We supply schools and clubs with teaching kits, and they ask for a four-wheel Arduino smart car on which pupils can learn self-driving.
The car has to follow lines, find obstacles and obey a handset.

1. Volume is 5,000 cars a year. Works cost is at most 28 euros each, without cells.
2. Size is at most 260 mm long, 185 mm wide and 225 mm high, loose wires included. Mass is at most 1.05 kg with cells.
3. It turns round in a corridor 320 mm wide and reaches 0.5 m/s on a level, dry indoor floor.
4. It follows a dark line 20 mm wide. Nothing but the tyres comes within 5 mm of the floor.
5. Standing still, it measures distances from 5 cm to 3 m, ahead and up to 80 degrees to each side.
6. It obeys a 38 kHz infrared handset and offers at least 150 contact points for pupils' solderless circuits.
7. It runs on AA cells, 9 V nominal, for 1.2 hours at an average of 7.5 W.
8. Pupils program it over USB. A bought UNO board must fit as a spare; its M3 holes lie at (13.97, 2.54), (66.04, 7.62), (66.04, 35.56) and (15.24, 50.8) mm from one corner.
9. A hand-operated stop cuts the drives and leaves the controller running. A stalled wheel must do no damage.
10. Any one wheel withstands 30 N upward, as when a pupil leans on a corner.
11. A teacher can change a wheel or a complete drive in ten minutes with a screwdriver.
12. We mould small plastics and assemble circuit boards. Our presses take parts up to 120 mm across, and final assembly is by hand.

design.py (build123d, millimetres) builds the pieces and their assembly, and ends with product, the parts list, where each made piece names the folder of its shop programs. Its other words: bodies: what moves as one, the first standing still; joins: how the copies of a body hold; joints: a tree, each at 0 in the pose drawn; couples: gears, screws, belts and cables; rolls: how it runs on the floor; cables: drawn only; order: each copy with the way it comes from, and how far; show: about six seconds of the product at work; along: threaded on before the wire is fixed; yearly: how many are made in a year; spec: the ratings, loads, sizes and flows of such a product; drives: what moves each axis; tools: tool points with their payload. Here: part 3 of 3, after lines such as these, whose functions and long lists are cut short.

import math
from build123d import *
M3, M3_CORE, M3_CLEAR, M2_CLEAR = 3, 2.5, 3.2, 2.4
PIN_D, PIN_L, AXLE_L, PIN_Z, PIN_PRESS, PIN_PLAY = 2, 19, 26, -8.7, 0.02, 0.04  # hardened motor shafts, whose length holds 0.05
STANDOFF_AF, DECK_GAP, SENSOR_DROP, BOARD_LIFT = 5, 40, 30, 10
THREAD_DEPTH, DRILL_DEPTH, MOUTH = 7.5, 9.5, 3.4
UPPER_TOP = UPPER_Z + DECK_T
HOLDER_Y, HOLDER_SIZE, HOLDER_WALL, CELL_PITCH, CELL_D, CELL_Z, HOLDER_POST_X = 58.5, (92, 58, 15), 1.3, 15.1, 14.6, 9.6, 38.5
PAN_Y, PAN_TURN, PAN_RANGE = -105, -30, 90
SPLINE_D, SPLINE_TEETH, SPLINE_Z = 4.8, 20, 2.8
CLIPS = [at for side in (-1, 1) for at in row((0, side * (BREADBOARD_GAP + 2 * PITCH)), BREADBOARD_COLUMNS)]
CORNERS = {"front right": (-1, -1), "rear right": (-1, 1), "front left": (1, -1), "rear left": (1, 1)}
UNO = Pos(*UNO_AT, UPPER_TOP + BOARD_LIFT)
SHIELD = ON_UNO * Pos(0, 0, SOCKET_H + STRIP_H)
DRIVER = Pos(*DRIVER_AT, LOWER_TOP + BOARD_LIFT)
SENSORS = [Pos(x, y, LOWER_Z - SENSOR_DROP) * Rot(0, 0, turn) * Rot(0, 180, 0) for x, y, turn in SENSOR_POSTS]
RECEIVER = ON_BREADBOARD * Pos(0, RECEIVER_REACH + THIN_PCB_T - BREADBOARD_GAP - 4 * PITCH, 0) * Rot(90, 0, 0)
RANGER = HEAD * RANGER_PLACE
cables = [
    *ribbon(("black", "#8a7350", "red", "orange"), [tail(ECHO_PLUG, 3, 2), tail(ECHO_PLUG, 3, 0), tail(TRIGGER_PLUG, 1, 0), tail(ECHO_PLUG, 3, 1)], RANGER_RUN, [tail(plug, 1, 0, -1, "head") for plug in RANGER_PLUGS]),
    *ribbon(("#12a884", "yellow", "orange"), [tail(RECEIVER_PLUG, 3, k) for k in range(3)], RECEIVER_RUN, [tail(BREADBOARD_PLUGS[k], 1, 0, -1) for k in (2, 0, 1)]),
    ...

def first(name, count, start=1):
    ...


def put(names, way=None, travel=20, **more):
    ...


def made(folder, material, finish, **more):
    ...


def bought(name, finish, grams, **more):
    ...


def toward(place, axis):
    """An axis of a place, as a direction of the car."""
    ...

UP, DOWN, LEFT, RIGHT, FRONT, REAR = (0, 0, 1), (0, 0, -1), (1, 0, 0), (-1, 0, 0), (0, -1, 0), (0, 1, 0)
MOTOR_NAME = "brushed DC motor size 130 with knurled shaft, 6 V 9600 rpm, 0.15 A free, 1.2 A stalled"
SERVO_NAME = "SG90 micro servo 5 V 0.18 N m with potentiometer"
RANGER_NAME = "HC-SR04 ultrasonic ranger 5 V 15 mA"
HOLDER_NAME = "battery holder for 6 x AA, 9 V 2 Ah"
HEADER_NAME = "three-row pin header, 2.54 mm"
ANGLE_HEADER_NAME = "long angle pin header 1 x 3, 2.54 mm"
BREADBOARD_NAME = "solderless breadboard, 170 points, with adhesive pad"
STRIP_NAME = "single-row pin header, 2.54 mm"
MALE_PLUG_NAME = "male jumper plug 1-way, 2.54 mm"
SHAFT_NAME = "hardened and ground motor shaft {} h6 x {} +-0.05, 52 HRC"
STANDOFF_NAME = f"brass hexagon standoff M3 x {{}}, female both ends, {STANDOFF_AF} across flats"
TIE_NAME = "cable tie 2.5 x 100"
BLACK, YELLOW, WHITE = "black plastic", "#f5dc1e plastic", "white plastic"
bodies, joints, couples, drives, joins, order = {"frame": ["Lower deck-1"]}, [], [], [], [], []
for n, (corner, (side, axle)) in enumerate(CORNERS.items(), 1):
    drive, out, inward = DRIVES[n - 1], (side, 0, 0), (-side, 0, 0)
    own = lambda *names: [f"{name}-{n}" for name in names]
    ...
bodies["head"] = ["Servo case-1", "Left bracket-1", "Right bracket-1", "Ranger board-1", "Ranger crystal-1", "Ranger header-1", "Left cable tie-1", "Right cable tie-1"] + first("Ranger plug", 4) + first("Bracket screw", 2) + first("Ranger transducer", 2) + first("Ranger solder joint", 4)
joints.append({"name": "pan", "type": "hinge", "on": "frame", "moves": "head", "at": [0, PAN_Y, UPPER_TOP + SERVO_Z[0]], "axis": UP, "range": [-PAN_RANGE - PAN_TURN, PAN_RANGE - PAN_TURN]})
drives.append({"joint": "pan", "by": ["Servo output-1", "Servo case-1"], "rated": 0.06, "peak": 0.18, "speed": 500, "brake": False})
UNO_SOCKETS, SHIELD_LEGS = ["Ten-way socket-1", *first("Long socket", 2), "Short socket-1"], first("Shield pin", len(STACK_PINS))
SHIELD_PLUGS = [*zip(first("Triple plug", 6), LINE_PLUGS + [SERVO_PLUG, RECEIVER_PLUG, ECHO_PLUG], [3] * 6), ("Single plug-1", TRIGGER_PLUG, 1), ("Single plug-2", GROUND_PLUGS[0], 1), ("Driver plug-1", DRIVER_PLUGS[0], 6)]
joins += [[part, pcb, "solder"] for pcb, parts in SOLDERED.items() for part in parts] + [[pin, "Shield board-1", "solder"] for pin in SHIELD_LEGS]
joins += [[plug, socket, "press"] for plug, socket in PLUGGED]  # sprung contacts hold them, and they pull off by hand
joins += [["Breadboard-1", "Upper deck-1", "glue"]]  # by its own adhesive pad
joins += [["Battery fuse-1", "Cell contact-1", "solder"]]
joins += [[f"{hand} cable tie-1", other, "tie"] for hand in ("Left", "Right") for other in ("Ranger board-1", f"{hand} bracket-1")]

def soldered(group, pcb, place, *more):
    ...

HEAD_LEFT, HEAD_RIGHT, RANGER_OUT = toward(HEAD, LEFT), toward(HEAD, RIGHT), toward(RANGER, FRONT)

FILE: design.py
order += [
    soldered("driver", "Driver board-1", DRIVER),
    soldered("controller", "Controller board-1", UNO),  # its fuse bits and bootloader are written through the ICSP header
    soldered("shield", "Shield board-1", SHIELD, put(SHIELD_LEGS + first("Long pin strip", 2) + first("Short pin strip", 2), DOWN)),
    soldered("receiver", "Receiver board-1", RECEIVER),
    *[soldered(f"line sensor {n}", f"Line sensor board-{n}", SENSORS[n - 1], put(f"Triple plug-{6 + n}", toward(SENSORS[n - 1], REAR), 10)) for n in (1, 2, 3)],
    {"group": "head", "steps": [
        put(["Servo case-1", "Servo output-1"]), put("Right bracket-1", HEAD_RIGHT), put("Left bracket-1", HEAD_LEFT), put(first("Bracket screw", 2), HEAD_LEFT, 25),
        put(["Ranger board-1", "Ranger crystal-1", "Ranger header-1"] + first("Ranger transducer", 2) + first("Ranger solder joint", 4), RANGER_OUT, 30),
        put(["Left cable tie-1", "Right cable tie-1"], in_place="tied")]},
    {"group": "holder", "steps": [put(["Battery holder-1"] + first("Cell contact", 6) + first("Cell spring", 6)), put("Battery fuse-1", REAR, 10)]},
    {"group": "upper deck", "steps": [
        put("Upper deck-1"), put("Servo horn-1", UP), put("Pan base-1", UP), put(first("Pan bolt", 4), UP), put(first("Pan nut", 4), DOWN, 10), put(["Breadboard-1"] + first("Breadboard clip", len(CLIPS)), UP), put("@head", UP), put("Horn screw-1", DOWN),
        put(first("Standoff screw", 6, 5), DOWN), put(first("Board standoff", 6, 5), UP)]},
    put("Lower deck-1"),  # the screws in standoffs and mounts take a thread lock that doesn't craze acrylic
    put(first("Standoff screw", 4) + first("Deck screw", 4), DOWN), put(first("Board standoff", 4) + first("Deck standoff", 4), UP),
    *[step for n, corner in enumerate(CORNERS, 1) for step in (put(f"@{corner} gearmotor", DOWN, 30), put(first("Mount screw", 2, 2 * n - 1), UP))],
    put(first("Standoff screw", 3, 11), UP), put(first("Sensor standoff", 3), DOWN),
    *[put(f"@line sensor {n}", DOWN) for n in (1, 2, 3)], put(first("Board screw", 3, 9), DOWN),
    put("@driver", UP, 40), put(first("Board screw", 4), UP), put("Driver plug-2", UP), put("Single plug-3", UP), put(first("Motor plug", 4), REAR, 10),
    put("@upper deck", UP, 30), put(first("Deck screw", 4, 5), UP),
    put("@controller", UP), put(first("Board screw", 4, 5), UP), put("@shield", UP),
    put("@holder", UP), put(first("Holder screw", 2), UP),
    put("@receiver", UP, 10), *[put([f"Breadboard plug-{n}", f"Jumper pin-{n}"], UP, 10) for n in (1, 2, 3)],
    *[put(plug, UP, 10) for plug, *_ in SHIELD_PLUGS], *[put(plug, toward(RANGER, UP), 10) for plug in first("Ranger plug", 4)],
    *[put(f"@{corner} wheel", (side, 0, 0)) for corner, (side, _) in CORNERS.items()],
    put("Barrel plug-1", RIGHT), put("Battery plug-1", REAR, 10),
]


def tapped(*holes):
    return [{"male": False, "d": M3, "pitch": 0.5, "from": start, "to": end} for start, end in holes]


def both_ends(length):
    return tapped(([0, 0, 0], [0, 0, THREAD_DEPTH]), ([0, 0, length], [0, 0, length - THREAD_DEPTH]))


product = {
    "name": "Four-wheel Arduino smart car",
    "yearly": 5000,
    "pieces": {
        "Lower deck": made("lower_deck", "acrylic", BLACK),
        "Upper deck": made("upper_deck", "acrylic", BLACK),
        "Motor mount": made("motor_mount", "aluminium 6061-T6", "aluminium"),
        "Outer gearbox shell": made("outer_shell", "ABS", YELLOW),
        "Inner gearbox shell": made("inner_shell", "ABS", YELLOW),
        "Motor pinion": made("motor_pinion", "acetal (POM)", WHITE),
        "Crown gear": made("crown_gear", "acetal (POM)", WHITE),
        "Second gear": made("second_gear", "acetal (POM)", WHITE),
        "Third gear": made("third_gear", "acetal (POM)", WHITE),
        "Output gear": made("output_gear", "acetal (POM)", WHITE),
        "Shaft end": made("shaft_end", "acetal (POM)", WHITE),
        "Motor strap": made("motor_strap", "PVC", "clear", flexible=True),
        "Wheel hub": made("wheel_hub", "ABS", YELLOW),
        "Tyre": made("tyre", "rubber NR", "black rubber"),
        "Pan base": made("pan_base", "PA6", BLACK),
        "Left bracket": made("left_bracket", "PA6", BLACK),
        "Right bracket": made("right_bracket", "PA6", BLACK),
        "Controller board": made("controller_board", "FR4", "#14457a plastic"),
        "Shield board": made("shield_board", "FR4", "#14457a plastic"),
        "Driver board": made("driver_board", "FR4", "#d0281e plastic"),
        "Line sensor board": made("line_sensor_board", "FR4", BLACK),
        "Receiver board": made("receiver_board", "FR4", BLACK),
        "Motor": bought(MOTOR_NAME, "zinc steel", 16),
        "Motor shaft": bought(MOTOR_NAME, "steel", 0.9),
        "Gear pin": bought(SHAFT_NAME.format(PIN_D, PIN_L), "steel", 0.46, material="stainless steel 420"),
        "Output axle": bought(SHAFT_NAME.format(PIN_D, AXLE_L), "steel", 0.63, material="stainless steel 420"),
        "Deck standoff": bought(STANDOFF_NAME.format(DECK_GAP), "brass", 6.3, material="brass C360", threads=both_ends(DECK_GAP)),
        "Sensor standoff": bought(STANDOFF_NAME.format(SENSOR_DROP), "brass", 4.4, material="brass C360", threads=both_ends(SENSOR_DROP)),
        "Board standoff": bought(STANDOFF_NAME.format(BOARD_LIFT), "brass", 1.3, material="brass C360", threads=tapped(([0, 0, 0], [0, 0, BOARD_LIFT]))),
        "Servo case": bought(SERVO_NAME, "#3a46b4 plastic", 8.5),
        "Servo output": bought(SERVO_NAME, WHITE, 0.5, threads=[{"male": False, "d": 2, "pitch": 0.4, "from": [0, 0, SPLINE_Z], "to": [0, 0, SPLINE_Z + 6]}]),  # a plain hole in which the screw forms its thread
        "Servo horn": bought("cross horn for a 20-tooth micro spline", WHITE, 0.4),
        "Ranger board": bought(RANGER_NAME, "#1273b4 paint", 3.5),
        "Ranger transducer": bought(RANGER_NAME, "aluminium", 2, inside="dark grey paint"),
        "Ranger crystal": bought(RANGER_NAME, "nickel", 0.5),
        "Ranger header": bought(RANGER_NAME, BLACK, 0.4),
        "Ranger solder joint": bought(RANGER_NAME, "nickel", 0.01),
        "Left cable tie": bought(TIE_NAME, BLACK, 0.2, material="PA6", flexible=True),
        "Right cable tie": bought(TIE_NAME, BLACK, 0.2, material="PA6", flexible=True),
        "Battery holder": bought(HOLDER_NAME, BLACK, 24, material="PP"),
        "Cell contact": bought(HOLDER_NAME, "brass", 0.12),
        "Cell spring": bought(HOLDER_NAME, "nickel", 0.4),
        "Battery fuse": bought("axial slow-blow fuse 2.5 A, 125 V, in a heat-shrink sleeve", BLACK, 0.3),
        "Barrel plug": bought("DC barrel plug 5.5 x 2.1, 12 V 2 A", "#2a2a2c plastic", 4),
        "Breadboard": bought(BREADBOARD_NAME, WHITE, 9, material="ABS"),
        "Breadboard clip": bought(BREADBOARD_NAME, "nickel", 0.3),
        "Motor socket": bought("JST S2B-XH-A side-entry header 2-way, 3 A", WHITE, 0.3),
        "Motor plug": bought("JST XHP-2 plug 2-way, 3 A", WHITE, 0.3),
        "Battery socket": bought("JST S2P-VH side-entry header 2-way, 10 A", WHITE, 0.8),
        "Battery plug": bought("JST VHR-2N plug 2-way, 10 A", WHITE, 0.9),
        "Driver header": bought("pin header 1 x 7, 2.54 mm", BLACK, 0.4),
        "Power switch": bought("miniature toggle switch, single pole, angled for a board (C&K 7101 pattern), 5 A at 28 V DC", "#1e6ad0 plastic", 4.5),
        "USB socket": bought("USB type B socket", "nickel", 3.5),
        "Power jack": bought("DC socket 5.5 x 2.1 for a board, 2.5 A", BLACK, 1.5),
        "Reset button": bought("tactile switch 4.5 x 4.5", "#d8482a plastic", 0.2),
        "Ten-way socket": bought("socket strip 1 x 10, 2.54 mm", BLACK, 0.9),
        "Long socket": bought("socket strip 1 x 8, 2.54 mm", BLACK, 0.7),
        "Short socket": bought("socket strip 1 x 6, 2.54 mm", BLACK, 0.5),
        "Long pin strip": bought(STRIP_NAME, BLACK, 0.2),
        "Short pin strip": bought(STRIP_NAME, BLACK, 0.15),
        "Shield pin": bought(STRIP_NAME, "nickel", 0.04),
        "Digital header": bought(HEADER_NAME, BLACK, 0.5),
        "Analog header": bought(HEADER_NAME, BLACK, 0.4),
        "Header pin": bought(HEADER_NAME, "nickel", 0.04),
        "Latched socket": bought("latched angle header 3-way, 2.54 mm", BLACK, 0.7),
        "Reflective sensor": bought("TCRT5000 reflective sensor", BLACK, 0.3),
        "Trimmer": bought("trimmer 3362P 10k", "#1e6ad0 plastic", 0.5),
        "Sensor header": bought("angle pin header 1 x 3, 2.54 mm", BLACK, 0.2),
        "Receiver header": bought(ANGLE_HEADER_NAME, BLACK, 0.07),
        "Receiver pin": bought(ANGLE_HEADER_NAME, "nickel", 0.06),
        "Infrared receiver": bought("VS1838B infrared receiver 38 kHz 5 V", "nickel", 0.5),
        "Single plug": bought("jumper plug 1-way, 2.54 mm", BLACK, 0.2),
        "Triple plug": bought("jumper plug 3-way, 2.54 mm", BLACK, 0.6),
        "Ranger plug": bought("jumper plug 1-way, 2.54 mm", BLACK, 0.2),
        "Driver plug": bought("jumper plug 6-way, 2.54 mm", BLACK, 1.2),
        "Breadboard plug": bought(MALE_PLUG_NAME, BLACK, 0.1),
        "Jumper pin": bought(MALE_PLUG_NAME, "nickel", 0.05),
        **{name: {"bought": "ISO7045 M3x10"} for name in ("Deck screw", "Standoff screw", "Mount screw")},
        "Board screw": {"bought": "ISO7045 M3x6"},
        "Motor bolt": {"bought": "ISO7045 M3x25"},
        "Holder screw": {"bought": "ISO10642 M3x6"},
        **{name: {"bought": "TAPPING 2.2x16", "finish": "blackened steel"} for name in ("Case screw", "Bracket screw")},
        "Pan bolt": {"bought": "ISO7045 M2x12"},
        "Pan nut": {"bought": "ISO10511 M2"},
        "Horn screw": {"bought": "ISO7045 M2x5"},
    },
    "bodies": bodies,
    "joins": joins,
    "joints": joints,
    "couples": couples,
    "drives": drives,
    "rolls": {"along": FRONT, "wheels": [[f"{corner} wheel", f"Tyre-{n}"] for n, corner in enumerate(CORNERS, 1)]},
    "tools": [{"on": "Battery holder-1", "at": [0, HOLDER_Y, UPPER_TOP + BOARD_LIFT + CELL_Z], "payload_kg": 0.14}],
    "cables": cables,
    "order": order,
    "show": [{"move": {"pan": -PAN_TURN}, "seconds": 0.5}, {"move": {"roll": 250}, "seconds": 1.8}, {"move": {"pan": -80 - PAN_TURN}, "seconds": 0.7},
             {"move": {"pan": 80 - PAN_TURN}, "seconds": 1.2}, {"move": {"pan": 0, "roll": 0}, "seconds": 1.8}],
    "spec": {"grams": 780, "volts": 9, "watts": 7.5, "run_hours": 1.2},
}
